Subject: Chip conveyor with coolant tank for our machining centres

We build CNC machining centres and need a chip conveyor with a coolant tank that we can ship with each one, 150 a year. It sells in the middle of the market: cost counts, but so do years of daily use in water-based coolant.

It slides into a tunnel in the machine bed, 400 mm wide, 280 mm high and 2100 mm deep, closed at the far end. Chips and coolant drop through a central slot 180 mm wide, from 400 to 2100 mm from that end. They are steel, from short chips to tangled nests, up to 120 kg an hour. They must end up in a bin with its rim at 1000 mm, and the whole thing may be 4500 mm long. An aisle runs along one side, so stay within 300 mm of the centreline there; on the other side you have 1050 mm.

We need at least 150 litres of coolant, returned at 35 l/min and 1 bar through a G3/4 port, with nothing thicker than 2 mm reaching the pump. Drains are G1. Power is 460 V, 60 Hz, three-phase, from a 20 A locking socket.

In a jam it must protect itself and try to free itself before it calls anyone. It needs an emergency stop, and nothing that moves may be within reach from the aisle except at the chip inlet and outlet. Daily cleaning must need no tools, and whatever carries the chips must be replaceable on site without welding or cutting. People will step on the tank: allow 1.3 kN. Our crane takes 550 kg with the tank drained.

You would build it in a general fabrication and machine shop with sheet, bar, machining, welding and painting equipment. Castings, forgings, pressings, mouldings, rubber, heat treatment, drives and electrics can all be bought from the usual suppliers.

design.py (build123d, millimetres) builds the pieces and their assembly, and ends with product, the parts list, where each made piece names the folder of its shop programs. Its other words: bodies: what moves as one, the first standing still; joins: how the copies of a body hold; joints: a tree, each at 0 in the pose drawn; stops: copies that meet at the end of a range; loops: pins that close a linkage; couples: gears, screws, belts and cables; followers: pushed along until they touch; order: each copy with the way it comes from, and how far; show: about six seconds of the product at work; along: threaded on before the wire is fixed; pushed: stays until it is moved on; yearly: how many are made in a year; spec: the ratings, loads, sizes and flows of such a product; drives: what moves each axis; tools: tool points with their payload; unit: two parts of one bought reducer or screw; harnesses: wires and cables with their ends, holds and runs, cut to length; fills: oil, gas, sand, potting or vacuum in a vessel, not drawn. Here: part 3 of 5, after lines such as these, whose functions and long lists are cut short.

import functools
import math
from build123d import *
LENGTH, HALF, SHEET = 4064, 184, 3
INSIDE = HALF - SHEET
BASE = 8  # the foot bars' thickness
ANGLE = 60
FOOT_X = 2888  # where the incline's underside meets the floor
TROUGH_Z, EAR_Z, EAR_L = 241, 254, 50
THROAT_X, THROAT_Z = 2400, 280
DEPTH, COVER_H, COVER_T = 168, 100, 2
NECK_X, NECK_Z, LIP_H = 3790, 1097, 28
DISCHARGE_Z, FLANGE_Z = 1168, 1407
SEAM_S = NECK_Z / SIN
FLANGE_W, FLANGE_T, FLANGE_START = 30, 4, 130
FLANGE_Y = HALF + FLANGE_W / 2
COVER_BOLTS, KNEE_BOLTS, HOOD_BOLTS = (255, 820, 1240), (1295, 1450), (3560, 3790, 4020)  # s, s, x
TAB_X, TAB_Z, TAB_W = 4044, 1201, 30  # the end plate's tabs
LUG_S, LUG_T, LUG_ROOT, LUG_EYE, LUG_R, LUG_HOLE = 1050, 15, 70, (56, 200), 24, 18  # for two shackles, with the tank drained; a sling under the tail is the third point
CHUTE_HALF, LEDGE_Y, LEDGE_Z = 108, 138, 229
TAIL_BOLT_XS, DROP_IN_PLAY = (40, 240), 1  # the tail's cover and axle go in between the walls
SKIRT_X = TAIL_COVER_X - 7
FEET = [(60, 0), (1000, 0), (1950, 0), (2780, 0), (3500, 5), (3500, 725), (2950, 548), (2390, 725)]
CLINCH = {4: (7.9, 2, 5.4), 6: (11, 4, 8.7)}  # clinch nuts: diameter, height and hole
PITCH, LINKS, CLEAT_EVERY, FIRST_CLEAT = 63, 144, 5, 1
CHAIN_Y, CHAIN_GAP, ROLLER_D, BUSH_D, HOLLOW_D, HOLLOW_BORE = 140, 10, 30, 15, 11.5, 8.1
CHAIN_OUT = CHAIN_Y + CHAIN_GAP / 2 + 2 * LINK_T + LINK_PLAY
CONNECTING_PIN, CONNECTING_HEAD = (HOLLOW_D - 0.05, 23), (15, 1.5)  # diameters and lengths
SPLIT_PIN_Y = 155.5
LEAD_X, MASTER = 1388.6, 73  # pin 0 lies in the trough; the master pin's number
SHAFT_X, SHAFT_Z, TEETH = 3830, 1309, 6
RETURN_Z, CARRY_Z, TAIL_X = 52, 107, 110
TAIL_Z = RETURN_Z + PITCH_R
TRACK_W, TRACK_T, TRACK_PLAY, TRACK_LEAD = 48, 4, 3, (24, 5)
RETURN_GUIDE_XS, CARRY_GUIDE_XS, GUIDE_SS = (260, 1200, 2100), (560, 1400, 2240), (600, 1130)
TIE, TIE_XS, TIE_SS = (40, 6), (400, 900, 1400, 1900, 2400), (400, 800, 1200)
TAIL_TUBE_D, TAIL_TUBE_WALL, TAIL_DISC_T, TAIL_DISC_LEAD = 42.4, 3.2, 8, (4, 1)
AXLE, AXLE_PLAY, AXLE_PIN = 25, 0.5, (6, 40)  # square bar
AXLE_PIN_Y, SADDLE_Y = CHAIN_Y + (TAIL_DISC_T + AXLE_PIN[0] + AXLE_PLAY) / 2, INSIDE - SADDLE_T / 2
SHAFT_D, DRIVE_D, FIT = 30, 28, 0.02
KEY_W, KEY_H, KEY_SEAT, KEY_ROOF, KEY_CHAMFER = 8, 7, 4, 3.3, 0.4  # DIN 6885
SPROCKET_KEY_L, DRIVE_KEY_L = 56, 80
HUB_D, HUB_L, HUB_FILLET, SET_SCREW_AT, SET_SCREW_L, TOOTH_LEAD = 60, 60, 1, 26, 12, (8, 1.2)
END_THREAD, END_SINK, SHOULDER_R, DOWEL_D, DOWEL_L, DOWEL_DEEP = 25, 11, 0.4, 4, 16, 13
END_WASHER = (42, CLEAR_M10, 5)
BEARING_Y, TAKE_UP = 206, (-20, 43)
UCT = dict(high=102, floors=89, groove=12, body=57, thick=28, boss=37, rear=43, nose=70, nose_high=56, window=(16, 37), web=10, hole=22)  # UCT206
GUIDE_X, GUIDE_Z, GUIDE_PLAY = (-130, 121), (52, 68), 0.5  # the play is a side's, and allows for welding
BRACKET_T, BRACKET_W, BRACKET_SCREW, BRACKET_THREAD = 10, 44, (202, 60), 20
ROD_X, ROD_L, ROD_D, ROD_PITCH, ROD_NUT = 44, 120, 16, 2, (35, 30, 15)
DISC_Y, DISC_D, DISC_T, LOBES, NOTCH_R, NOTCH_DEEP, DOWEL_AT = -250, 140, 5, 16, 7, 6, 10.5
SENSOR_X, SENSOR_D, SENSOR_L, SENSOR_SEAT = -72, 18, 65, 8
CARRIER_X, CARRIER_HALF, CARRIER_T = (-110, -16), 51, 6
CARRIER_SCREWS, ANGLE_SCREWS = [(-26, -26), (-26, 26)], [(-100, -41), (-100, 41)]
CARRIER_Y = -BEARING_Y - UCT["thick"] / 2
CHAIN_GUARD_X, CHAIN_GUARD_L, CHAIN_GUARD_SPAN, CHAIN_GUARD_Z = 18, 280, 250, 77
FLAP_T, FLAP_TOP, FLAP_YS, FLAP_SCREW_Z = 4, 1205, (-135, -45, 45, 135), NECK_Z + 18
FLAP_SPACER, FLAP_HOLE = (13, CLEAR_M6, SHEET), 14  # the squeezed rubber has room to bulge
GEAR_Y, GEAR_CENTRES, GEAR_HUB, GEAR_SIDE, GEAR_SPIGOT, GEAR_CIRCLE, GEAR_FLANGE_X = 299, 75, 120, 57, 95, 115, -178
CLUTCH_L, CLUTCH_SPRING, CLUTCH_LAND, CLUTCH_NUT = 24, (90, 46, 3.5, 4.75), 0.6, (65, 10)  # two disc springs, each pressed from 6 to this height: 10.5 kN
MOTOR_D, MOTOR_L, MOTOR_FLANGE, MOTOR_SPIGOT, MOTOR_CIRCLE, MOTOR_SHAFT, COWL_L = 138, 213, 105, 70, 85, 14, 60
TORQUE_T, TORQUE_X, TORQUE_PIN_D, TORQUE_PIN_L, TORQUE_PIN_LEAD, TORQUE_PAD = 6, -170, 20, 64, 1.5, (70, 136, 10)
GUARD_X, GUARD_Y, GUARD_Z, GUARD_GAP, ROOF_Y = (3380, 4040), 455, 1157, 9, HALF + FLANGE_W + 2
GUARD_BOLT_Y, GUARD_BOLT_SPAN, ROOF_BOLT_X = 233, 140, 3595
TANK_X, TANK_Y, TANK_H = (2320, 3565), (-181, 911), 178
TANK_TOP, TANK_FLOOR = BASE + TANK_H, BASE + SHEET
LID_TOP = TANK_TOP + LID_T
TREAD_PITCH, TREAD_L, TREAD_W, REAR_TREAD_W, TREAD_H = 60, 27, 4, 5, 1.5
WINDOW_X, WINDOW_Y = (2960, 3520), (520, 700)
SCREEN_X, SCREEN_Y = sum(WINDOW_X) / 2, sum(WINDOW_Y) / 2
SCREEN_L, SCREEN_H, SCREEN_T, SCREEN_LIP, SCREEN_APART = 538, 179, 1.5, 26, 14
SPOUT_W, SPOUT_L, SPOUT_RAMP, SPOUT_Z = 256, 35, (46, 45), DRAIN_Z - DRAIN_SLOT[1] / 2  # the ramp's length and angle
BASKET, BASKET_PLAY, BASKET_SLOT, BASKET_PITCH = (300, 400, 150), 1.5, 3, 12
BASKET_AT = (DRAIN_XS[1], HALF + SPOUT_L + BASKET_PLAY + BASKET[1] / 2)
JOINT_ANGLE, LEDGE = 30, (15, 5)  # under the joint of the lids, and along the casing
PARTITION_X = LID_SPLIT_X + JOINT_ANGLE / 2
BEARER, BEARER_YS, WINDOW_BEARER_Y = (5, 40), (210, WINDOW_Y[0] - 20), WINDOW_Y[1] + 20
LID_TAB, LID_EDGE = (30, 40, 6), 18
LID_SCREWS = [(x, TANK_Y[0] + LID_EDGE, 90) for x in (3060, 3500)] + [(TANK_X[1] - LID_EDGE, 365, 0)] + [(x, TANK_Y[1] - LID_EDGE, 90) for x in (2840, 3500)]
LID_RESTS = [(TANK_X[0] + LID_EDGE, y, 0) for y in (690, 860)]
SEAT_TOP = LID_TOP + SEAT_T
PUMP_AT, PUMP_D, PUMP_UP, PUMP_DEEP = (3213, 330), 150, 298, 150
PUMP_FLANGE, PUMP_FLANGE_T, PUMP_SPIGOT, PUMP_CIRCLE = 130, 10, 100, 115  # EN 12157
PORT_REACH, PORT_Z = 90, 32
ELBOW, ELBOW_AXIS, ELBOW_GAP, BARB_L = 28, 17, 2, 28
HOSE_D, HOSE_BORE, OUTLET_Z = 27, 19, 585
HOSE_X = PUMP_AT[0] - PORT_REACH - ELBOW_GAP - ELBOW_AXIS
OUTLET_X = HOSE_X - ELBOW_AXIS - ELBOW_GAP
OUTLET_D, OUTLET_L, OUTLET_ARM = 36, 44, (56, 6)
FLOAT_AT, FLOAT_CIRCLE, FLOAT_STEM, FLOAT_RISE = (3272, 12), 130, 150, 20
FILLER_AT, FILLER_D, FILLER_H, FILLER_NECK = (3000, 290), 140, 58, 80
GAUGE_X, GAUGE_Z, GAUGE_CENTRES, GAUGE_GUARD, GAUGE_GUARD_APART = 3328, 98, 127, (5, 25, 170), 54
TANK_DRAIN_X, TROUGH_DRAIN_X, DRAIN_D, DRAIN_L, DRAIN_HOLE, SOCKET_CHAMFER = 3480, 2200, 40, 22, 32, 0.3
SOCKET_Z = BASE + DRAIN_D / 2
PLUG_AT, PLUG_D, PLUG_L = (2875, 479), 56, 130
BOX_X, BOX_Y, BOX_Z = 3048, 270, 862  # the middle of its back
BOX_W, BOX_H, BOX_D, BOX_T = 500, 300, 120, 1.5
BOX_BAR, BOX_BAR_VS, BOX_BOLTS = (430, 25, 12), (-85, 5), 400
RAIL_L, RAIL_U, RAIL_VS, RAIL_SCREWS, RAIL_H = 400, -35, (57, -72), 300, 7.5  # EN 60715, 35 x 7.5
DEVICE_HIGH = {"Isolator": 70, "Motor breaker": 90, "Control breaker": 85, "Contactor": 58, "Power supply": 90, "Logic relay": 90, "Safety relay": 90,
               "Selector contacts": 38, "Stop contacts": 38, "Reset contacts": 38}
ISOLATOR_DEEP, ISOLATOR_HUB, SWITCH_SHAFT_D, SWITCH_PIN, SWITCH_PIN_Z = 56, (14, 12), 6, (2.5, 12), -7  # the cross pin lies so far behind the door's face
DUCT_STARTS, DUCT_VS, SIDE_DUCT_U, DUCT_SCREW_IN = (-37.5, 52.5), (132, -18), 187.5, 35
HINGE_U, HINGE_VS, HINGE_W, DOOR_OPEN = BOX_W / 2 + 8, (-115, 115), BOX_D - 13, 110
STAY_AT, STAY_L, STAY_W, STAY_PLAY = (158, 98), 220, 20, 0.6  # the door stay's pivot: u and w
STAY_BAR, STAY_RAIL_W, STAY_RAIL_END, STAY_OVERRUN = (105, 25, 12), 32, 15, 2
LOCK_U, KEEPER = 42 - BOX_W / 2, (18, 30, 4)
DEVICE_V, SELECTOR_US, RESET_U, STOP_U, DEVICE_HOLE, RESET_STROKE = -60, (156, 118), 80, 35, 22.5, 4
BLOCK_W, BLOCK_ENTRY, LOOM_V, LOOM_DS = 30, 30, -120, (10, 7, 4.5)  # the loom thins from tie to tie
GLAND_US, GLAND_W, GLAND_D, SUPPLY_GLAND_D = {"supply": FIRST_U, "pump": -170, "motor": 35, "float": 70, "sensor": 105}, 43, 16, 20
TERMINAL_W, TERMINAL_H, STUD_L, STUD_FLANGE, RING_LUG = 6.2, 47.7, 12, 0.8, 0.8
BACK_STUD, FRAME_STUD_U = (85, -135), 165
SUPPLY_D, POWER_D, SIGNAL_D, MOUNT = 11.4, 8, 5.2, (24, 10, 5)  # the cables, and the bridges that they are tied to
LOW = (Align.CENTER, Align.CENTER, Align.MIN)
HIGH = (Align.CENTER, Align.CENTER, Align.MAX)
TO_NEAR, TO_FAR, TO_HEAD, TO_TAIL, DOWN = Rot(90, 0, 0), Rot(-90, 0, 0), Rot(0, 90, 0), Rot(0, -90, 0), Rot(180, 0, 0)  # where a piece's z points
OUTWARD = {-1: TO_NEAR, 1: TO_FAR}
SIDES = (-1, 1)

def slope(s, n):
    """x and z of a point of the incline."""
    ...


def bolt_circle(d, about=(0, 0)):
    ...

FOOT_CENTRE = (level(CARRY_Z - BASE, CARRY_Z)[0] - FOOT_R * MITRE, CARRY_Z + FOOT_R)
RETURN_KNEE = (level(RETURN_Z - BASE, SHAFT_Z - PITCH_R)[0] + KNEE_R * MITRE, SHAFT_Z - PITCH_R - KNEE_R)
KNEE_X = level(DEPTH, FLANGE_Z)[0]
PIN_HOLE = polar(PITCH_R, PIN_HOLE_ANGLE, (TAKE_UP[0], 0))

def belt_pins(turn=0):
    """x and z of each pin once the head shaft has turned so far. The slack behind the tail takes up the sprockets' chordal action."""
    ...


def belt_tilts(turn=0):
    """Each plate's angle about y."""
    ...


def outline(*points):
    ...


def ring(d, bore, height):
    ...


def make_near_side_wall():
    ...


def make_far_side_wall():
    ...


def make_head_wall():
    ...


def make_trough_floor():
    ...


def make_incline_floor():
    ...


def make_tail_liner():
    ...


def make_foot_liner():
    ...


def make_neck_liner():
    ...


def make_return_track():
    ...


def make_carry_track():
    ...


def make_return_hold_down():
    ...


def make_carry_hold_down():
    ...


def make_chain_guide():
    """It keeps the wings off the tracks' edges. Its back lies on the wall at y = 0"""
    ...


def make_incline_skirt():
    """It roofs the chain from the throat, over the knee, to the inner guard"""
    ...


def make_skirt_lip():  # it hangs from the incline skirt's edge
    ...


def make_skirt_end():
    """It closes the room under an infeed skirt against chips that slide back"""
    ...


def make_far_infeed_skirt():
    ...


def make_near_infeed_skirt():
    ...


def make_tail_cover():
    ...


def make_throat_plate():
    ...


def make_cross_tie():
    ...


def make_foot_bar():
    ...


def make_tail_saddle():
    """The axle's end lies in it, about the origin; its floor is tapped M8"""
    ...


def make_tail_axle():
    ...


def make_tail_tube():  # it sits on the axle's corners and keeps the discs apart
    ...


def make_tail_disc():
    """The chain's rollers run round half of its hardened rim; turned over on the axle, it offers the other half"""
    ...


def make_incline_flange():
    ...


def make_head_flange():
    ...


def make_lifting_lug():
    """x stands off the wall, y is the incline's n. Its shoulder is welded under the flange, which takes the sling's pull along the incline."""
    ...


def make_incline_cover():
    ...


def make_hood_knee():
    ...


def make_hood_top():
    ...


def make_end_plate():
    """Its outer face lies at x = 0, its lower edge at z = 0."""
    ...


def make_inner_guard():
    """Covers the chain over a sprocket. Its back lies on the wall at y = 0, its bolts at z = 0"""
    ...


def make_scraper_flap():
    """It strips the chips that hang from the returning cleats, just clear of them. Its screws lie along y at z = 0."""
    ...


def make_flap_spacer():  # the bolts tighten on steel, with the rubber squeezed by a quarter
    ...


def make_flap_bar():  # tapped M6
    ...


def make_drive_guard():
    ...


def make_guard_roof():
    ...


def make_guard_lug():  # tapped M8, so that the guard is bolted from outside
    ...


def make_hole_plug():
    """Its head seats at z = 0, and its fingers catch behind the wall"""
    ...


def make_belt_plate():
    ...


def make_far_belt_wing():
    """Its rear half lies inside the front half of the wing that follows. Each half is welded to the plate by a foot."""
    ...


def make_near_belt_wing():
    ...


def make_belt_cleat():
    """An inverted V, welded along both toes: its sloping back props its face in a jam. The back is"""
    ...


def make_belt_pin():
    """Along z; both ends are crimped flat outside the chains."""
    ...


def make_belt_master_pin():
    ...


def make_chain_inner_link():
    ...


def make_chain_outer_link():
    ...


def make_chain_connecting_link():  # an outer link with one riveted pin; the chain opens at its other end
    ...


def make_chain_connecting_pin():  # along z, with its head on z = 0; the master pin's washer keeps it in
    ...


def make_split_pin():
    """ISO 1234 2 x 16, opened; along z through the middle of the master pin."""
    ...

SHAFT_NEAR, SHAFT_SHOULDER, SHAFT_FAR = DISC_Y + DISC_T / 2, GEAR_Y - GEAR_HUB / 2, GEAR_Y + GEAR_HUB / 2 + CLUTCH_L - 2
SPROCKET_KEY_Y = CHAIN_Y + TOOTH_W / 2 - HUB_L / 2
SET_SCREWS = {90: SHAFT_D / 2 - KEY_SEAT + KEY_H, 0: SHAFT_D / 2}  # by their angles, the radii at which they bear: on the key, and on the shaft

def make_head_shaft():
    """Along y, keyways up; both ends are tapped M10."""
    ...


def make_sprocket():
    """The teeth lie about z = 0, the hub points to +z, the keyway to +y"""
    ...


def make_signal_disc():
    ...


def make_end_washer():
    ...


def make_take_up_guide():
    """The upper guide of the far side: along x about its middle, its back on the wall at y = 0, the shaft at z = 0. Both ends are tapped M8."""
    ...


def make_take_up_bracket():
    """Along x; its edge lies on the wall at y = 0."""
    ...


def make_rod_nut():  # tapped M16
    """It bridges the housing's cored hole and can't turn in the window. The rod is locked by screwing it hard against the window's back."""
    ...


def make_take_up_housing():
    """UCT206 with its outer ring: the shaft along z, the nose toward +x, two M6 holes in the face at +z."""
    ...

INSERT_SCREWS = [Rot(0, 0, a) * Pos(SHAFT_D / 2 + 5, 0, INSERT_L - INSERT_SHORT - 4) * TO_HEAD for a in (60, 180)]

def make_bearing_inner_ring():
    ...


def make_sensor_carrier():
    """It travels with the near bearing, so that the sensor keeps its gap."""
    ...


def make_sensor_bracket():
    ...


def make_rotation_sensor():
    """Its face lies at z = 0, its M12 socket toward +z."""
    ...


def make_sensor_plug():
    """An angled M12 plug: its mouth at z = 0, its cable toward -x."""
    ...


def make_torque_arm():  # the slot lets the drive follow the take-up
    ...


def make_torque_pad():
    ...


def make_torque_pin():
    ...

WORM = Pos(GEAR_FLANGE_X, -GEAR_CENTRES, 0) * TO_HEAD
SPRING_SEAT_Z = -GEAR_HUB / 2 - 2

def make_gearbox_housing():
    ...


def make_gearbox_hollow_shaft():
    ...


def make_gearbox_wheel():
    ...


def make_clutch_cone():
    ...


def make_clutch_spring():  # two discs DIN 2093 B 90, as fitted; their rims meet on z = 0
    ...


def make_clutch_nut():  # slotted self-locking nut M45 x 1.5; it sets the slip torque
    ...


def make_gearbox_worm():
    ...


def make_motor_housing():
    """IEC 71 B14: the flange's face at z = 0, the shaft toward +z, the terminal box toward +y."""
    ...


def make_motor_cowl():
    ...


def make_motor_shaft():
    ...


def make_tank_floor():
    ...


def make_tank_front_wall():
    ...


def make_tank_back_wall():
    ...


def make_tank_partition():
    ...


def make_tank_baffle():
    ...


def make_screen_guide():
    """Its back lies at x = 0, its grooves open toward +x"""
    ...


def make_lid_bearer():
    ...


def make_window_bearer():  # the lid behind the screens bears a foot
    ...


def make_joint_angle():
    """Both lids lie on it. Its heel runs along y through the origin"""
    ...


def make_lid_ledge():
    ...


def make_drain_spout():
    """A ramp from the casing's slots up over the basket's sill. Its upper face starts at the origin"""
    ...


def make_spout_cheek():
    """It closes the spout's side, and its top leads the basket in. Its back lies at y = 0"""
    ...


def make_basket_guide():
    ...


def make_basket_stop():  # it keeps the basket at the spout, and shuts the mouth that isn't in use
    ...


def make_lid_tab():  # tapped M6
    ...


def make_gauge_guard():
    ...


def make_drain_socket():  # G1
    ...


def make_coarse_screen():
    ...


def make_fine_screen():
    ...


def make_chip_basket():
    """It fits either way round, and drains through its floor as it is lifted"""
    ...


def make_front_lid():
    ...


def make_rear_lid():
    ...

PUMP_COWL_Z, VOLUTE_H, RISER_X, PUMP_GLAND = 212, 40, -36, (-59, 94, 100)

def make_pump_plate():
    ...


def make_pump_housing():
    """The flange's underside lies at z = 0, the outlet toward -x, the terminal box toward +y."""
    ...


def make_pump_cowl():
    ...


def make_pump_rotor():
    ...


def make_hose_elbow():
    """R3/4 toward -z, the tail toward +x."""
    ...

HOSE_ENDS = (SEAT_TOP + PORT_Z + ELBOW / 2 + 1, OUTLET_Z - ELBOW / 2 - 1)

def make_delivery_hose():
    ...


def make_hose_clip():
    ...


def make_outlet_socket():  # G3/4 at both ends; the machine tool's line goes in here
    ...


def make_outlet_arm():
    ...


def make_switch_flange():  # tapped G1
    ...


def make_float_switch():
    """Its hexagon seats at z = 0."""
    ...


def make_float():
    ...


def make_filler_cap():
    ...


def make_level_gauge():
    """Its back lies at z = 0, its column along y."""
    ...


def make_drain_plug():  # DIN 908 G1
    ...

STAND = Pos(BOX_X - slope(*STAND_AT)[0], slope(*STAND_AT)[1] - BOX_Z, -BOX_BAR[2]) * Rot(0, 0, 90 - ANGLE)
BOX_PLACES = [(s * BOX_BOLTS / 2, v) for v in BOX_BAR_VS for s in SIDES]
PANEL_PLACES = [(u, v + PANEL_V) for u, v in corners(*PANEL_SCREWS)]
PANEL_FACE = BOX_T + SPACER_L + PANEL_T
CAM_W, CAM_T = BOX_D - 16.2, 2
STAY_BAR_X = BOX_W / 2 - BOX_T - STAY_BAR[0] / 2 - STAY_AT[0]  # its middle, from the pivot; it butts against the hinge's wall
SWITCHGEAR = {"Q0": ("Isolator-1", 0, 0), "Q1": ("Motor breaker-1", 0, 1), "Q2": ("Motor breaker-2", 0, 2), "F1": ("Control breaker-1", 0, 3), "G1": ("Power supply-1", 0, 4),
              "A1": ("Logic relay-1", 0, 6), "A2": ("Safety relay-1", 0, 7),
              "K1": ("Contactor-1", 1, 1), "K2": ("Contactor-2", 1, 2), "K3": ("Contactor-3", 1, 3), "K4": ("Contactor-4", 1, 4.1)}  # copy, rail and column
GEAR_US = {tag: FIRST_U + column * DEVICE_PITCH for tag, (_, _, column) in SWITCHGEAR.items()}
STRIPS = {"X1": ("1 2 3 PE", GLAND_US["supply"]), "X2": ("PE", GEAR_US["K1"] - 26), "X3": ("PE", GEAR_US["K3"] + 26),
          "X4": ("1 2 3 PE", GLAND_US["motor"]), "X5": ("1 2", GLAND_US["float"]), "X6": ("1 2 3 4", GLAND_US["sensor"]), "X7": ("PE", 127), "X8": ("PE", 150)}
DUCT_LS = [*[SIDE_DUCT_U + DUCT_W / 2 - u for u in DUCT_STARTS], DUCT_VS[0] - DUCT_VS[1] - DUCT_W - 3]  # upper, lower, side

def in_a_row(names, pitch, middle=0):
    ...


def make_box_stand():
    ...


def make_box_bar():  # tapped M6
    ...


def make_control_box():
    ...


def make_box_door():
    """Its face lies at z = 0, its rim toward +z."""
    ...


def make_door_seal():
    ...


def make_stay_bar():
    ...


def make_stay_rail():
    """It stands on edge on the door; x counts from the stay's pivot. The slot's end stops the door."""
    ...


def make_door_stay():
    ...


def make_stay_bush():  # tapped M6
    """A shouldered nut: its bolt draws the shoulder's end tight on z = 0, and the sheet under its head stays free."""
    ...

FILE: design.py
def make_earth_stud():  # ISO 13918 PT, M6
    with BuildPart() as stud:
        Cylinder(3.75, STUD_FLANGE, align=LOW)
        Cylinder(3, STUD_L, align=LOW)
        chamfer(stud.edges().group_by(Axis.Z)[-1], 0.5)
    return stud.part


def hinge_barrel():
    with BuildPart() as barrel:
        Cylinder(5, 25, align=LOW)
        fillet(barrel.edges().group_by(Axis.Z)[-1], 3.5)
    return barrel.part


def make_hinge_pin_half():
    with BuildPart() as half:
        add(hinge_barrel(), rotation=(180, 0, 0))
        Cylinder(3, 18, align=LOW)
        with Locations((HINGE_U - BOX_W / 2 - 6, -12, -21)):  # its flag lies on the box
            Box(6, 8.5, 20, align=Align.MIN)
    return half.part


def make_hinge_socket_half():
    with BuildPart() as half:
        add(hinge_barrel())
        Hole(3.1, 19)
    return half.part


def make_lock_barrel():
    with BuildPart() as barrel:
        Cylinder(9.5, 16, align=HIGH)
        Box(19, 16, 32, mode=Mode.INTERSECT)
        Cylinder(11.5, 2.5, align=LOW)
        Hole(6.55)
    return barrel.part


def make_lock_plug():
    with BuildPart() as plug:
        with Locations((0, 0, 2.5)):
            Cylinder(6.5, BOX_D - CAM_W + 2.5, align=HIGH)
            Box(2.3, 7.8, 16, mode=Mode.SUBTRACT)
        with Locations((0, 0, CAM_W - BOX_D - CAM_T)):  # the square for the cam, tapped M4
            Box(7, 7, CAM_T, align=LOW)
            Hole(2, 9)
    return plug.part


def make_lock_cam():
    with BuildPart() as cam:
        with BuildSketch():
            SlotCenterPoint((0, -13.5), (0, 0), 15)
            Rectangle(7, 7, mode=Mode.SUBTRACT)
        extrude(amount=-CAM_T)
    return cam.part


def make_switch_bezel():
    """22 mm device: it seats on the door at z = 0."""
    with BuildPart() as bezel:
        Cylinder(14.75, 10, align=LOW)
        chamfer(bezel.edges().group_by(Axis.Z)[-1], 1.2)
        Cylinder(11, 13, align=HIGH)
        with Locations((0, 0, 10)):
            Hole(9.1, 8)
    return bezel.part


def make_stop_bezel():
    with BuildPart() as plate:
        add(make_switch_bezel())
        with BuildSketch():
            RectangleRounded(48, 48, 3)
        extrude(amount=2)
    return plate.part


def keyhole():
    """What the isolator's shaft and its cross pin go through."""
    with BuildSketch() as hole:
        Circle(SWITCH_SHAFT_D / 2 + 0.5)
        Rectangle(SWITCH_PIN[1] + 1, SWITCH_PIN[0] + 1)
    return hole.sketch


def make_main_switch_plate():
    """The cross pin passes its keyhole only with the switch off, so the door can't be opened live."""
    with BuildPart() as plate:
        add(make_stop_bezel())
        Hole(8.1, 3 - SWITCH_PIN_Z)
        extrude(keyhole(), -13, mode=Mode.SUBTRACT)
    return plate.part


def make_main_switch_knob():
    with BuildPart() as handle:
        with Locations((0, 0, SWITCH_PIN_Z - 2.8)):
            Cylinder(8, 13, align=LOW)
        extrude(keyhole(), -13, mode=Mode.SUBTRACT)
        add(knob(40))
    return handle.part


def contact_block(kind):
    """It screws onto the bezel from behind the door."""
    with BuildPart() as contacts:
        Cylinder(14.5, 12, align=LOW)
        with Locations((0, 0, 12)):
            Box(BLOCK_W, DEVICE_HIGH[kind], 31, align=LOW)
        Hole(11, 12)
    return contacts.part


def knob(length):
    with BuildPart() as grip:
        with Locations((0, 0, 2.1)):
            Cylinder(9, 10, align=LOW)
        with BuildSketch(Plane.XY.offset(10.5)):
            SlotOverall(length, 8, rotation=90)
        extrude(amount=15)
        fillet(grip.edges().group_by(Axis.Z)[-1], 1.5)
    return grip.part


def make_stop_button():
    with BuildPart() as button:
        with Locations((0, 0, 20)):
            Cylinder(20, 19, align=LOW)
        fillet(button.edges().group_by(Axis.Z)[-1], 9)
        with Locations((0, 0, 7)):
            Cylinder(9, 13, align=LOW)
    return button.part


def make_reset_button():  # it is lit by the fault lamp in its contact block
    with BuildPart() as button:
        with Locations((0, 0, 2 + RESET_STROKE)):
            Cylinder(9, 7, align=LOW)
        fillet(button.edges().group_by(Axis.Z)[-1], 1)
    return button.part


def cable_gland(cable, thread=GLAND_D):
    with BuildPart() as gland:
        Cylinder(thread / 2 + 1, 23, align=LOW)
        fillet(gland.edges().group_by(Axis.Z)[-1], 4)
        with Locations((0, 0, 0), (0, 0, 7)):
            add(hexagon(round(1.2 * thread), 5.5))
        Cylinder(thread / 2, 8, align=HIGH)
        Hole(cable / 2)
    return gland.part


def make_tie_mount():
    """A weld-on bridge along x; the cable lies on it, and the tie goes under it."""
    with BuildPart() as mount:
        Box(*MOUNT, align=LOW)
        fillet(mount.edges().filter_by(Axis.Y).group_by(Axis.Z)[-1], 3)
        Box(MOUNT[0] / 2, MOUNT[1], MOUNT[2], mode=Mode.SUBTRACT)
    return mount.part


def make_supply_plug():
    """Along z about its middle; the cord leaves at +z."""
    with BuildPart() as plug:
        with BuildSketch(Plane.XZ):
            add(outline((0, -40), (22, -40), (22, -PLUG_L / 2), (24.5, -PLUG_L / 2), (24.5, -38), (PLUG_D / 2, -38), (PLUG_D / 2, 38), (17, 52), (17, PLUG_L / 2), (0, PLUG_L / 2)))
        revolve()
        with Locations(*[(x, y, -40) for x, y in bolt_circle(26)]):
            Cylinder(2.5, 22, align=HIGH)
    return plug.part


# ---------------------------------------------------------------- standard parts

HEX = {6: (10, 4, 5.2), 8: (13, 5.3, 6.8), 10: (16, 6.4, 8.4), 16: (24, 10, 14.8)}  # across flats, head's and nut's height
JAM_H, WELD_NUT, RING_NUT = 8, (14, 14, 6.5), (29, 22, 6)
TOOTHED_WASHER, WEDGE_WASHER, WASHER_M8 = (11, 6.4, 0.7), (16.6, 10.7, 2.5), (16, 8.4, 1.6)


def hexagon(flats, high, bore=0):
    with BuildPart() as piece:
        Cylinder(0.58 * flats, high, align=LOW)
        chamfer(piece.edges().filter_by(GeomType.CIRCLE), min(0.06 * flats, high / 4))
        with BuildSketch():
            RegularPolygon(flats / 2, 6, major_radius=False)
        extrude(amount=high, mode=Mode.INTERSECT)
        if bore:
            Hole(bore / 2)
    return piece.part


def shank(d, length):
    with BuildPart() as piece:
        Cylinder(d / 2, length, align=HIGH)
        chamfer(piece.edges().group_by(Axis.Z)[0], 0.6)
    return piece.part


def bolt(d, length):  # ISO 4017
    with BuildPart() as piece:
        add(hexagon(*HEX[d][:2]))
        add(shank(d, length))
    return piece.part


def nut(d, high=None):  # ISO 4032, or ISO 4035 by its height
    return hexagon(HEX[d][0], high or HEX[d][2], d)


def socket_screw(d, length, head, high, key, deep):
    with BuildPart() as piece:
        add(shank(d, length))
        if head:
            Cylinder(head / 2, high, align=LOW)
            chamfer(piece.edges().group_by(Axis.Z)[-1], 0.4)
        with BuildSketch(Plane.XY.offset(high)):
            RegularPolygon(key / 2, 6, major_radius=False)
        extrude(amount=-deep, mode=Mode.SUBTRACT)
    return piece.part


def weld_nut():  # DIN 928, M8; its four projections are melted down
    with BuildPart() as piece:
        Box(*WELD_NUT, align=LOW)
        chamfer(piece.edges().filter_by(Axis.Z), 1)
        Hole(4)
    return piece.part


def toothed_washer():  # DIN 6797 A, M6, pressed flat
    d, _, t = TOOTHED_WASHER
    with BuildPart() as washer:
        add(ring(*TOOTHED_WASHER))
        with PolarLocations(d / 2, 8):
            Box(2, 1.6, t, align=LOW, mode=Mode.SUBTRACT)
    return washer.part


def clinch_nut(d):
    body, high, hole = CLINCH[d]
    with BuildPart() as piece:
        Cylinder(body / 2, high, align=LOW)
        Cylinder(hole / 2, 0.9, align=HIGH)
        Hole(d / 2)
    return piece.part


def spring_pin(d, length):  # ISO 8752, pressed into its hole; the slot faces -y
    with BuildPart() as pin:
        Cylinder(d / 2, length, align=HIGH)
        chamfer(pin.edges().filter_by(GeomType.CIRCLE), 0.75, d / 10)
        Hole(0.3 * d)
        Box(0.12 * d, d, length, align=(Align.CENTER, Align.MAX, Align.MAX), mode=Mode.SUBTRACT)
    return pin.part


def parallel_key(length):  # DIN 6885 A, along y
    with BuildPart() as key:
        with BuildSketch():
            SlotOverall(length, KEY_W, rotation=90)
        extrude(amount=KEY_H)
        chamfer(key.edges().group_by(Axis.Z)[-1], KEY_CHAMFER)
    return key.part


# ---------------------------------------------------------------- places


def on_wall(x, z, side, heading):
    return Pos(x, side * HALF, z) * Rot(0, -heading, 0) * OUTWARD[side]


INCLINE = Pos(FOOT_X, 0, 0) * Rot(0, -ANGLE, 0)  # x is s, z is n
HEAD = Pos(SHAFT_X, 0, SHAFT_Z)
GEARBOX = HEAD * Pos(0, GEAR_Y, 0) * TO_NEAR
MOTOR = GEARBOX * WORM * Rot(0, 0, -90)
SENSOR = HEAD * Pos(SENSOR_X, DISC_Y, 0) * TO_TAIL
PUMP, FLOAT = Pos(*PUMP_AT, SEAT_TOP), Pos(*FLOAT_AT, SEAT_TOP)
PLUG = Pos(*PLUG_AT, LID_TOP + TREAD_H + PLUG_D / 2) * TO_TAIL
BOX = Location(Plane((BOX_X, BOX_Y, BOX_Z), x_dir=(-1, 0, 0), z_dir=(0, 1, 0)))
HINGE_AT = (BOX_X - HINGE_U, BOX_Y + HINGE_W)
STAY = BOX * Pos(STAY_AT[0], BOX_T + STAY_BAR[2] - BOX_H / 2, STAY_AT[1]) * TO_FAR  # the pivot, on top of its bar
SHAFT_ENDS = [HEAD * Pos(0, SHAFT_NEAR - DISC_T, 0) * TO_NEAR, HEAD * Pos(0, GEAR_Y + GEAR_HUB / 2 + CLUTCH_L + END_WASHER[2], 0) * TO_FAR]
BEARINGS = [HEAD * Pos(0, s * BEARING_Y, 0) for s in SIDES]
SPROCKETS = [HEAD * Rot(0, 0, 90 - 90 * s) * Pos(0, CHAIN_Y, 0) * TO_NEAR for s in SIDES]
SET_SCREW_PLACES = [p * Rot(0, 0, a) * Pos(r + SET_SCREW_L, 0, SET_SCREW_AT) * TO_HEAD for p in SPROCKETS for a, r in SET_SCREWS.items()]
CLUTCH = GEARBOX * Pos(0, 0, SPRING_SEAT_Z - CLUTCH_SPRING[3])  # where the springs' rims meet
GUARD_BOLTS = [*[Pos(GUARD_X[1], GUARD_BOLT_Y, SHAFT_Z + e * GUARD_BOLT_SPAN / 2) * TO_HEAD for e in SIDES], Pos(ROOF_BOLT_X, GUARD_BOLT_Y, FLANGE_Z + 2 * COVER_T)]
TAIL = Pos(TAIL_X, 0, TAIL_Z)
TAIL_BOLTS = [Pos(x, s * (INSIDE - LID_TAB[0] / 2), TROUGH_Z) for s in SIDES for x in TAIL_BOLT_XS]
LID_TABS = [*[Pos(x, y, TANK_TOP) * Rot(0, 0, a) for x, y, a in LID_SCREWS + LID_RESTS], *[p * Pos(0, 0, -SHEET) * Rot(0, 0, 90) for p in TAIL_BOLTS]]
DRAINS = [Pos(x, y, SOCKET_Z) * TO_FAR for x, y in ((TANK_DRAIN_X, TANK_Y[1]), (TROUGH_DRAIN_X, HALF))]
CHAIN_GUIDES = [p * Pos(0, 0, TRACK_PLAY / 2) for z, xs in ((RETURN_Z, RETURN_GUIDE_XS), (CARRY_Z, CARRY_GUIDE_XS))
                for p in [*[Pos(x, 0, z) for x in xs], *[INCLINE * Pos(s, 0, z - BASE) for s in GUIDE_SS]]]  # of either wall
TIE_LIFT = CARRY_Z - ROLLER_D / 2 - TRACK_T - TIE[1]
TIES = [Pos(x, 0, TIE_LIFT) for x in TIE_XS] + [INCLINE * Pos(s, 0, TIE_LIFT - BASE) for s in TIE_SS]
HEAD_TIE = HEAD * Pos(TORQUE_X - TIE[1] / 2, 0, 0) * TO_HEAD  # on edge, behind the torque pin
TRACKS = [Pos(0, s * (INSIDE - TRACK_W / 2), 0) for s in SIDES]
LINK_PLACES = [Pos(x, 0, z) * Rot(0, tilt, 0) for (x, z), tilt in zip(belt_pins(), belt_tilts())]
CLEATED = sorted((FIRST_CLEAT + CLEAT_EVERY * k) % LINKS for k in range(-14, 15))  # the one short gap lies at the master pin
CRIMPED = [k for k in range(LINKS) if k != MASTER]
INNER_LINKS, OUTER_LINKS = ([k for k in CRIMPED if k % 2 == odd] for odd in (0, 1))
CONNECTING_PINS = [LINK_PLACES[MASTER] * Pos(0, s * CHAIN_OUT, 0) * OUTWARD[s] for s in SIDES]
LID_NUTS = bolt_circle(PUMP_CIRCLE, PUMP_AT) + bolt_circle(FLOAT_CIRCLE, FLOAT_AT)
RAIL_PLACES = [(RAIL_U + s * RAIL_SCREWS / 2, v) for v in RAIL_VS for s in SIDES]
DUCTS = [*[Pos(u + length / 2, v, PANEL_FACE) for u, length, v in zip(DUCT_STARTS, DUCT_LS, DUCT_VS)], Pos(SIDE_DUCT_U, sum(DUCT_VS) / 2, PANEL_FACE) * Rot(0, 0, 90)]
DUCT_PLACES = [tuple((place * Pos(s * (length / 2 - DUCT_SCREW_IN), 0, 0)).position)[:2] for place, length in zip(DUCTS, DUCT_LS) for s in SIDES]
EARTH_STUDS = [BOX * Pos(190, BOX_T - BOX_H / 2, GLAND_W) * TO_FAR, BOX * Pos(190, -35, BOX_D - BOX_T) * DOWN,  # in the box, on the door
               BOX * Pos(*BACK_STUD, 0) * DOWN, BOX * Pos(FRAME_STUD_U, BOX_BAR_VS[0], -BOX_BAR[2]) * DOWN]  # on the box's back, on the frame
GLANDS = [BOX * Pos(u, -BOX_H / 2, GLAND_W) * TO_NEAR for u in GLAND_US.values()]
TERMINAL_US = {(tag, pin): u for tag, (pins, middle) in STRIPS.items() for pin, u in in_a_row(pins, TERMINAL_W, middle).items()}
TERMINALS = {name: [key for key in TERMINAL_US if (key[1] == "PE") == earth] for name, earth in (("Terminal", False), ("Earth terminal", True))}
END_STOP_US = [u + s * (len(pins.split()) + 1) * TERMINAL_W / 2 for pins, u in STRIPS.values() if pins != "PE" for s in SIDES]

# Cable ties: x runs along the cable, toward the control box, and z stands off the wall.
TIE_MOUNTS = {
    "sensor": [on_wall(3630, 1150, -1, -90), on_wall(3698, 1165, -1, 90), on_wall(3598, 1120, -1, -125),
               *[Pos(slope(SEAM_S, 0)[0] + 16, y, NECK_Z) * Rot(0, 0, 90) * DOWN for y in (-140, 0, 140)],
               *[on_wall(*slope(s, 22), 1, ANGLE + 180) for s in (1170, 1025, 880, 740)], on_wall(3165, 622, 1, 170)],
    "motor": [on_wall(*slope(s, 44), 1, ANGLE + 180) for s in (1180, 1050, 920, 790)],
    "float": [*[on_wall(*slope(s, 16), 1, ANGLE) for s in (380, 510)], on_wall(3135, 555, 1, 105)],
    "box": [BOX * Location(Plane((BOX_W / 2 - BOX_T, 80, 85), x_dir=(0, -1, 0), z_dir=(-1, 0, 0)))],  # from here on x runs toward the door's devices
    "door": [BOX * Pos(u, v, BOX_D - BOX_T) * Rot(0, 0, heading) * DOWN for u, v, heading in [(222, -75, -90), *[(u, LOOM_V, 180) for u in (137, 62)]]],
}

# Bolts M8 x 16, by the copy that their nuts are welded to: the seat of the head, and the grip.
THROUGH_BOLTS = {
    f"{carrier}-{k + 1}": places for k, s in enumerate(SIDES) for carrier, places in {
        "Inner guard": [(HEAD * Pos(CHAIN_GUARD_X + e * CHAIN_GUARD_SPAN / 2, s * HALF, CHAIN_GUARD_Z) * OUTWARD[s], 2 * SHEET) for e in SIDES],
        "Incline flange": [(INCLINE * Pos(x, s * FLANGE_Y, DEPTH + COVER_T), COVER_T + FLANGE_T) for x in COVER_BOLTS],
        "Head flange": [(INCLINE * Pos(x, s * FLANGE_Y, DEPTH + COVER_T), COVER_T + FLANGE_T) for x in KNEE_BOLTS]
        + [(Pos(x, s * FLANGE_Y, FLANGE_Z + COVER_T), COVER_T + FLANGE_T) for x in HOOD_BOLTS],
        "Head wall": [(Pos(TAB_X, s * (HALF + COVER_T), TAB_Z) * OUTWARD[s], COVER_T + SHEET)]}.items()
}
# Bolts M6 x 12 into tapped holes, likewise
SHORT_BOLTS = {
    "sensor bracket": [HEAD * Pos(x, CARRIER_Y - CARRIER_T - SHEET, z) * TO_NEAR for x, z in ANGLE_SCREWS],
    "lid": [Pos(x, y, LID_TOP) for x, y, _ in LID_SCREWS],
    "tail": TAIL_BOLTS,
    "box": [BOX * Pos(u, v, BOX_T) for u, v in BOX_PLACES],
    "panel": [BOX * Pos(u, v, PANEL_FACE) for u, v in PANEL_PLACES],
    "stay": [STAY * Pos(-STAY_L, 0, SHEET + STAY_PLAY / 2)],
}


def on_door(u, v=DEVICE_V):
    return BOX * Pos(u, v, BOX_D)


def behind_door(u, v=DEVICE_V):
    return BOX * Pos(u, v, BOX_D - BOX_T) * DOWN


def on_rail(u, row=0):
    return BOX * Pos(u, RAIL_VS[row], PANEL_FACE + RAIL_H)


def switchgear(name):
    return [on_rail(GEAR_US[tag], row) for tag, (copy, row, _) in SWITCHGEAR.items() if copy.startswith(name)]


def terminals(name):
    return [on_rail(TERMINAL_US[key], 1) for key in TERMINALS[name]]


def at(places, piece):
    return [place * piece for place in places]


if __name__ == "__main__":
    assembly = Compound(children=[
        Pos() * make_trough_floor(),  # Trough floor-1
        Pos() * make_incline_floor(),  # Incline floor-1
        Pos(0, SHEET / 2 - HALF, 0) * make_near_side_wall(),  # Near side wall-1
        Pos(0, HALF - SHEET / 2, 0) * make_far_side_wall(),  # Far side wall-1
        *at([Pos(0, s * (HALF - SHEET / 2), 0) for s in SIDES], make_head_wall()),  # Head wall
        *at([Pos(x, y, 0) for x, y in FEET], make_foot_bar()),  # Foot bar
        Pos(TAIL_X, 0, TAIL_Z) * make_tail_liner(),  # Tail liner-1
        Pos(FOOT_CENTRE[0], 0, FOOT_CENTRE[1]) * make_foot_liner(),  # Foot liner-1
        Pos(RETURN_KNEE[0], 0, RETURN_KNEE[1]) * make_neck_liner(),  # Neck liner-1
        *at(TRACKS, make_return_track()),  # Return track
        *at(TRACKS, make_carry_track()),  # Carry track
        *at(TRACKS, make_return_hold_down()),  # Return hold down
        *at(TRACKS, make_carry_hold_down()),  # Carry hold down
        *at([p * Rot(0, 0, 90 - 90 * s) * Pos(0, INSIDE, 0) for s in SIDES for p in CHAIN_GUIDES], make_chain_guide()),  # Chain guide
        *at([Pos(0, s * (INSIDE + CHUTE_HALF) / 2, 0) for s in SIDES], make_incline_skirt()),  # Incline skirt
        *at([Pos(0, s * (CHUTE_HALF + SHEET / 2), 0) for s in SIDES], make_skirt_lip()),  # Skirt lip
        *at([Pos(THROAT_X + SHEET / 2, 0, 0) * Rot(0, 0, 90 - 90 * s) for s in SIDES], make_skirt_end()),  # Skirt end
        Pos(SKIRT_X, 0, 0) * make_near_infeed_skirt(),  # Near infeed skirt-1
        Pos(SKIRT_X, 0, 0) * make_far_infeed_skirt(),  # Far infeed skirt-1
        Pos() * make_tail_cover(),  # Tail cover-1
        Pos() * make_throat_plate(),  # Throat plate-1
        *at([*TIES, HEAD_TIE], make_cross_tie()),  # Cross tie
        *at([TAIL * Pos(0, s * SADDLE_Y, 0) for s in SIDES], make_tail_saddle()),  # Tail saddle
        TAIL * make_tail_axle(),  # Tail axle-1
        TAIL * Pos(0, CHAIN_Y - TAIL_DISC_T / 2, 0) * TO_NEAR * make_tail_tube(),  # Tail tube-1
        *at([TAIL * Pos(0, s * CHAIN_Y, 0) * TO_NEAR for s in SIDES], make_tail_disc()),  # Tail disc
        *at([TAIL * Pos(0, s * AXLE_PIN_Y, AXLE_PIN[1] / 2) * Rot(0, 0, 90) for s in SIDES], spring_pin(*AXLE_PIN)),  # Axle pin
        *at([TAIL * Pos(0, s * SADDLE_Y, AXLE / 2) for s in SIDES], ring(*WASHER_M8)),  # Axle washer
        *at([TAIL * Pos(0, s * SADDLE_Y, AXLE / 2 + WASHER_M8[2]) for s in SIDES], socket_screw(8, 40, 13, 8, 6, 4.4)),  # Axle screw
        *at([INCLINE * Pos(0, s * FLANGE_Y, DEPTH) for s in SIDES], make_incline_flange()),  # Incline flange
        *at([Pos(0, s * FLANGE_Y, 0) for s in SIDES], make_head_flange()),  # Head flange
        *at([INCLINE * Location(Plane((LUG_S, s * HALF, 0), x_dir=(0, s, 0), z_dir=(s, 0, 0))) for s in SIDES], make_lifting_lug()),  # Lifting lug
        INCLINE * Pos(0, 0, DEPTH) * make_incline_cover(),  # Incline cover-1

        INCLINE * Pos(0, 0, DEPTH) * make_hood_knee(),  # Hood knee-1
        Pos(KNEE_X, 0, FLANGE_Z) * make_hood_top(),  # Hood top-1
        Pos(LENGTH, 0, DISCHARGE_Z) * make_end_plate(),  # End plate-1
        *at([HEAD * Pos(CHAIN_GUARD_X, s * INSIDE, CHAIN_GUARD_Z) * Rot(0, 0, 90 - 90 * s) for s in SIDES], make_inner_guard()),  # Inner guard
        Pos(NECK_X - SHEET, 0, FLAP_SCREW_Z) * make_scraper_flap(),  # Scraper flap-1
        *at([Pos(NECK_X - SHEET, y, FLAP_SCREW_Z) * TO_TAIL for y in FLAP_YS], make_flap_spacer()),  # Flap spacer
        Pos(NECK_X - SHEET - FLAP_SPACER[2], 0, FLAP_SCREW_Z) * TO_TAIL * make_flap_bar(),  # Flap bar-1
        Pos() * make_drive_guard(),  # Drive guard-1
        Pos(0, 0, FLANGE_Z + COVER_T) * make_guard_roof(),  # Guard roof-1
        *at([p * Pos(0, 0, -COVER_T) for p in GUARD_BOLTS], make_guard_lug()),  # Guard lug
        *at(GUARD_BOLTS, bolt(8, 16)),  # Guard bolt
        *at([HEAD * Pos(PIN_HOLE[0], s * HALF, PIN_HOLE[1]) * OUTWARD[s] for s in SIDES], make_hole_plug()),  # Hole plug
        *at(LINK_PLACES, make_belt_plate()),  # Belt plate
        *at(LINK_PLACES, make_near_belt_wing()),  # Near belt wing
        *at(LINK_PLACES, make_far_belt_wing()),  # Far belt wing
        *at([LINK_PLACES[k] for k in CLEATED], make_belt_cleat()),  # Belt cleat
        *at([LINK_PLACES[k] * TO_NEAR for k in CRIMPED], make_belt_pin()),  # Belt pin
        LINK_PLACES[MASTER] * TO_NEAR * make_belt_master_pin(),  # Belt master pin-1
        *at([p * Pos(0, 0, CONNECTING_HEAD[1]) for p in CONNECTING_PINS], ring(*WASHER_M8)),  # Master washer
        *at([LINK_PLACES[MASTER] * Pos(0, s * SPLIT_PIN_Y, 0) for s in SIDES], make_split_pin()),  # Split pin
        *at([LINK_PLACES[k] * Pos(0, s * CHAIN_Y, 0) for k in INNER_LINKS for s in SIDES], make_chain_inner_link()),  # Chain inner link
        *at([LINK_PLACES[k] * Pos(0, s * CHAIN_Y, 0) for k in OUTER_LINKS for s in SIDES], make_chain_outer_link()),  # Chain outer link
        *at([LINK_PLACES[MASTER] * Pos(0, s * CHAIN_Y, 0) for s in SIDES], make_chain_connecting_link()),  # Chain connecting link
        *at(CONNECTING_PINS, make_chain_connecting_pin()),  # Chain connecting pin
        HEAD * make_head_shaft(),  # Head shaft-1
        *at(SPROCKETS, make_sprocket()),  # Sprocket
        *at([HEAD * Pos(0, s * SPROCKET_KEY_Y, SHAFT_D / 2 - KEY_SEAT) for s in SIDES], parallel_key(SPROCKET_KEY_L)),  # Sprocket key
        *at(SET_SCREW_PLACES, socket_screw(8, SET_SCREW_L, 0, 0, 4, 3.9)),  # Set screw
        HEAD * Pos(0, GEAR_Y, DRIVE_D / 2 - KEY_SEAT) * parallel_key(DRIVE_KEY_L),  # Drive key-1
        HEAD * Pos(0, SHAFT_NEAR, 0) * TO_NEAR * make_signal_disc(),  # Signal disc-1
        HEAD * Pos(DOWEL_AT, SHAFT_NEAR - DISC_T, 0) * TO_NEAR * spring_pin(DOWEL_D, DOWEL_L),  # Disc dowel-1
        HEAD * Pos(0, GEAR_Y + GEAR_HUB / 2 + CLUTCH_L, 0) * TO_FAR * make_end_washer(),  # End washer-1
        *at(SHAFT_ENDS, ring(*WEDGE_WASHER)),  # Lock washer
        *at([p * Pos(0, 0, WEDGE_WASHER[2]) for p in SHAFT_ENDS], bolt(10, 25)),  # Shaft bolt
        *at([HEAD * Pos(sum(GUIDE_X) / 2, s * HALF, 0) * Rot(0, 0, 90 - 90 * s) * Rot(0, a, 0) for s in SIDES for a in (0, 180)], make_take_up_guide()),  # Take up guide
        *at([HEAD * Pos(GUIDE_X[1], s * HALF, 0) * Rot(90 - 90 * s, 0, 0) for s in SIDES], make_take_up_bracket()),  # Take up bracket
        *at([HEAD * Pos(GUIDE_X[1] + BRACKET_T, s * BRACKET_SCREW[0], e * BRACKET_SCREW[1]) * TO_HEAD for s in SIDES for e in SIDES], bolt(8, 25)),  # Bracket bolt
        *at([p * OUTWARD[s] for p, s in zip(BEARINGS, SIDES)], make_take_up_housing()),  # Take up housing
        *at([p * OUTWARD[s] for p, s in zip(BEARINGS, SIDES)], make_bearing_inner_ring()),  # Bearing inner ring
        *at([p * OUTWARD[s] * q for p, s in zip(BEARINGS, SIDES) for q in INSERT_SCREWS], socket_screw(6, 5, 0, 0, 3, 2)),  # Bearing screw
        *at([p * Pos(ROD_X, 0, 0) * TO_TAIL for p in BEARINGS], shank(ROD_D, ROD_L)),  # Take up rod
        *at([p * Pos(UCT["nose"] - UCT["web"], 0, 0) * TO_TAIL for p in BEARINGS], make_rod_nut()),  # Rod nut
        *at([p * Pos(GUIDE_X[1] + BRACKET_T, 0, 0) * TO_HEAD for p in BEARINGS], nut(ROD_D)),  # Adjusting nut
        *at([p * Pos(GUIDE_X[1], 0, 0) * TO_TAIL for p in BEARINGS], nut(ROD_D, JAM_H)),  # Jam nut
        HEAD * Pos(0, CARRIER_Y, 0) * TO_NEAR * make_sensor_carrier(),  # Sensor carrier-1
        *at([HEAD * Pos(x, CARRIER_Y - CARRIER_T, z) * TO_NEAR for x, z in CARRIER_SCREWS], bolt(6, 16)),  # Carrier bolt
        HEAD * Pos(0, CARRIER_Y - CARRIER_T, 0) * TO_NEAR * make_sensor_bracket(),  # Sensor bracket-1
        SENSOR * make_rotation_sensor(),  # Rotation sensor-1
        *at([SENSOR * Pos(0, 0, z) for z in (SENSOR_SEAT - 4, SENSOR_SEAT + SHEET)], hexagon(24, 4, SENSOR_D)),  # Sensor nut
        SENSOR * Pos(0, 0, SENSOR_L - 8.5) * make_sensor_plug(),  # Sensor plug-1
        HEAD * Pos(TORQUE_X, HALF, 0) * TO_FAR * make_torque_pad(),  # Torque pad-1
        HEAD * Pos(TORQUE_X, HALF, 0) * TO_FAR * make_torque_pin(),  # Torque pin-1
        GEARBOX * Pos(0, 0, GEAR_SIDE) * make_torque_arm(),  # Torque arm-1
        *at([GEARBOX * Pos(x, y, GEAR_SIDE + TORQUE_T) for x, y in bolt_circle(GEAR_CIRCLE)], bolt(8, 20)),  # Torque arm bolt
        GEARBOX * make_gearbox_housing(),  # Gearbox housing-1
        GEARBOX * make_gearbox_hollow_shaft(),  # Gearbox hollow shaft-1
        GEARBOX * make_gearbox_wheel(),  # Gearbox wheel-1
        GEARBOX * make_clutch_cone(),  # Clutch cone-1
        CLUTCH * make_clutch_spring(),  # Clutch spring-1
        CLUTCH * DOWN * Pos(0, 0, CLUTCH_SPRING[3]) * make_clutch_nut(),  # Clutch nut-1
        MOTOR * make_gearbox_worm(),  # Gearbox worm-1
        MOTOR * make_motor_housing(),  # Motor housing-1
        MOTOR * Pos(0, 0, COWL_L - MOTOR_L) * DOWN * make_motor_cowl(),  # Motor cowl-1
        MOTOR * make_motor_shaft(),  # Motor shaft-1
        *at([MOTOR * Pos(x, y, 10) for x, y in bolt_circle(MOTOR_CIRCLE)], bolt(6, 20)),  # Motor bolt
        Pos(0, 0, BASE) * make_tank_floor(),  # Tank floor-1
        Pos(0, 0, TANK_FLOOR) * make_tank_front_wall(),  # Tank front wall-1
        Pos(0, 0, TANK_FLOOR) * make_tank_back_wall(),  # Tank back wall-1
        Pos(0, 0, TANK_FLOOR) * make_tank_partition(),  # Tank partition-1
        Pos((TANK_X[1] - SHEET + WINDOW_X[1]) / 2, SCREEN_Y, TANK_FLOOR) * make_tank_baffle(),  # Tank baffle-1
        *at([Pos(x, SCREEN_Y, TANK_FLOOR) * Rot(0, 0, a) for x, a in zip(WINDOW_X, (0, 180))], make_screen_guide()),  # Screen guide
        *at([Pos((TANK_X[1] + PARTITION_X) / 2, y, TANK_TOP - BEARER[1]) for y in BEARER_YS], make_lid_bearer()),  # Lid bearer
        Pos((TANK_X[1] - SHEET + PARTITION_X) / 2, WINDOW_BEARER_Y, TANK_TOP - BEARER[1]) * make_window_bearer(),  # Window bearer-1
        Pos(PARTITION_X, (TANK_Y[1] - SHEET + HALF) / 2, TANK_TOP) * Rot(0, 180, 0) * make_joint_angle(),  # Joint angle-1
        Pos((TANK_X[0] + PARTITION_X - JOINT_ANGLE) / 2, HALF + LEDGE[0] / 2, TANK_TOP - LEDGE[1]) * make_lid_ledge(),  # Lid ledge-1
        Pos(BASKET_AT[0], HALF, SPOUT_Z) * Rot(SPOUT_RAMP[1], 0, 0) * make_drain_spout(),  # Drain spout-1
        *at([Pos(BASKET_AT[0] + e * (SPOUT_W + SHEET) / 2, HALF, 0) for e in SIDES], make_spout_cheek()),  # Spout cheek
        *at([Pos(*BASKET_AT, TANK_FLOOR) * Rot(0, 0, a) * Pos(-BASKET[0] / 2 - BASKET_PLAY, 0, 0) for a in (0, 180)], make_basket_guide()),  # Basket guide
        Pos(*BASKET_AT, TANK_FLOOR) * Rot(0, 0, -90) * Pos(-BASKET[1] / 2 - BASKET_PLAY, 0, 0) * make_basket_stop(),  # Basket stop-1
        *at([p * Pos(0, 0, -LID_TAB[2]) for p in LID_TABS], make_lid_tab()),  # Lid tab
        *at([Pos(x, y, TANK_TOP) for x, y, _ in LID_RESTS], socket_screw(6, 8, 10, 6, 5, 3.3)),  # Lid peg
        *at([Pos(GAUGE_X + s * GAUGE_GUARD_APART / 2, TANK_Y[0] - GAUGE_GUARD[1] / 2, GAUGE_Z - GAUGE_GUARD[2] / 2) for s in SIDES], make_gauge_guard()),  # Gauge guard
        Pos(GAUGE_X, TANK_Y[0], GAUGE_Z) * TO_NEAR * make_level_gauge(),  # Level gauge-1
        *at([Pos(GAUGE_X, TANK_Y[0] + SHEET, GAUGE_Z + e * GAUGE_CENTRES / 2) * TO_FAR for e in SIDES], nut(10)),  # Gauge nut
        *at(DRAINS, make_drain_socket()),  # Drain socket
        *at([p * Pos(0, 0, DRAIN_L) for p in DRAINS], ring(39, 33.5, 2)),  # Drain ring
        *at([p * Pos(0, 0, DRAIN_L + 2) for p in DRAINS], make_drain_plug()),  # Drain plug
        Pos(*BASKET_AT, TANK_FLOOR) * make_chip_basket(),  # Chip basket-1
        Pos(SCREEN_X, SCREEN_Y + SCREEN_APART / 2, TANK_FLOOR) * make_coarse_screen(),  # Coarse screen-1
        Pos(SCREEN_X, SCREEN_Y - SCREEN_APART / 2, TANK_FLOOR) * Rot(0, 0, 180) * make_fine_screen(),  # Fine screen-1
        Pos(0, 0, TANK_TOP) * make_front_lid(),  # Front lid-1
        Pos(0, 0, TANK_TOP) * make_rear_lid(),  # Rear lid-1
        *at([Pos(x, y, TANK_TOP) * DOWN for x, y in LID_NUTS], clinch_nut(6)),  # Lid nut
        Pos(*PUMP_AT, LID_TOP) * make_pump_plate(),  # Pump plate-1
        PUMP * make_pump_housing(),  # Pump housing-1
        PUMP * Pos(0, 0, PUMP_COWL_Z) * make_pump_cowl(),  # Pump cowl-1
        PUMP * make_pump_rotor(),  # Pump rotor-1
        *at([PUMP * Pos(x, y, PUMP_FLANGE_T) for x, y in bolt_circle(PUMP_CIRCLE)], bolt(6, 25)),  # Pump bolt
        *at([PUMP * Pos(-PORT_REACH - ELBOW_GAP, 0, PORT_Z) * TO_TAIL, Pos(OUTLET_X + ELBOW_GAP, PUMP_AT[1], OUTLET_Z) * TO_HEAD], make_hose_elbow()),  # Hose elbow
        Pos(HOSE_X, PUMP_AT[1], HOSE_ENDS[0]) * make_delivery_hose(),  # Delivery hose-1
        *at([Pos(HOSE_X, PUMP_AT[1], z - s * BARB_L / 2) for z, s in zip(HOSE_ENDS, SIDES)], make_hose_clip()),  # Hose clip
        Pos(OUTLET_X, PUMP_AT[1], OUTLET_Z) * TO_TAIL * make_outlet_socket(),  # Outlet socket-1
        Pos(OUTLET_X - OUTLET_L / 2, PUMP_AT[1], OUTLET_Z) * TO_TAIL * make_outlet_arm(),  # Outlet arm-1
        Pos(*FLOAT_AT, LID_TOP) * make_switch_flange(),  # Switch flange-1
        *at([FLOAT * Pos(x, y, 0) for x, y in bolt_circle(FLOAT_CIRCLE)], bolt(6, 16)),  # Flange bolt
        FLOAT * make_float_switch(),  # Float switch-1
        FLOAT * Pos(0, 0, -FLOAT_STEM) * make_float(),  # Float-1
        Pos(*FILLER_AT, LID_TOP) * make_filler_cap(),  # Filler cap-1
        BOX * STAND * make_box_stand(),  # Box stand-1
        *at([BOX * Pos(0, v, -BOX_BAR[2]) for v in BOX_BAR_VS], make_box_bar()),  # Box bar
        BOX * make_control_box(),  # Control box-1
        on_door(0, 0) * DOWN * make_box_door(),  # Box door-1
        behind_door(0, 0) * make_door_seal(),  # Door seal-1
        *at([Pos(*HINGE_AT, BOX_Z + v) for v in HINGE_VS], make_hinge_pin_half()),  # Hinge pin half
        *at([Pos(*HINGE_AT, BOX_Z + v) for v in HINGE_VS], make_hinge_socket_half()),  # Hinge socket half
        STAY * Pos(STAY_BAR_X, 0, -STAY_BAR[2]) * make_stay_bar(),  # Stay bar-1
        STAY * make_stay_rail(),  # Stay rail-1
        STAY * Pos(0, 0, STAY_PLAY / 2) * make_door_stay(),  # Door stay-1
        *at([STAY, STAY * Pos(-STAY_L, 0, STAY_PLAY / 2) * DOWN], make_stay_bush()),  # Stay bush
        STAY * Pos(0, 0, -STAY_BAR[2] - BOX_T) * DOWN * bolt(6, 25),  # Stay bolt-1
        on_door(LOCK_U, 0) * make_lock_barrel(),  # Lock barrel-1
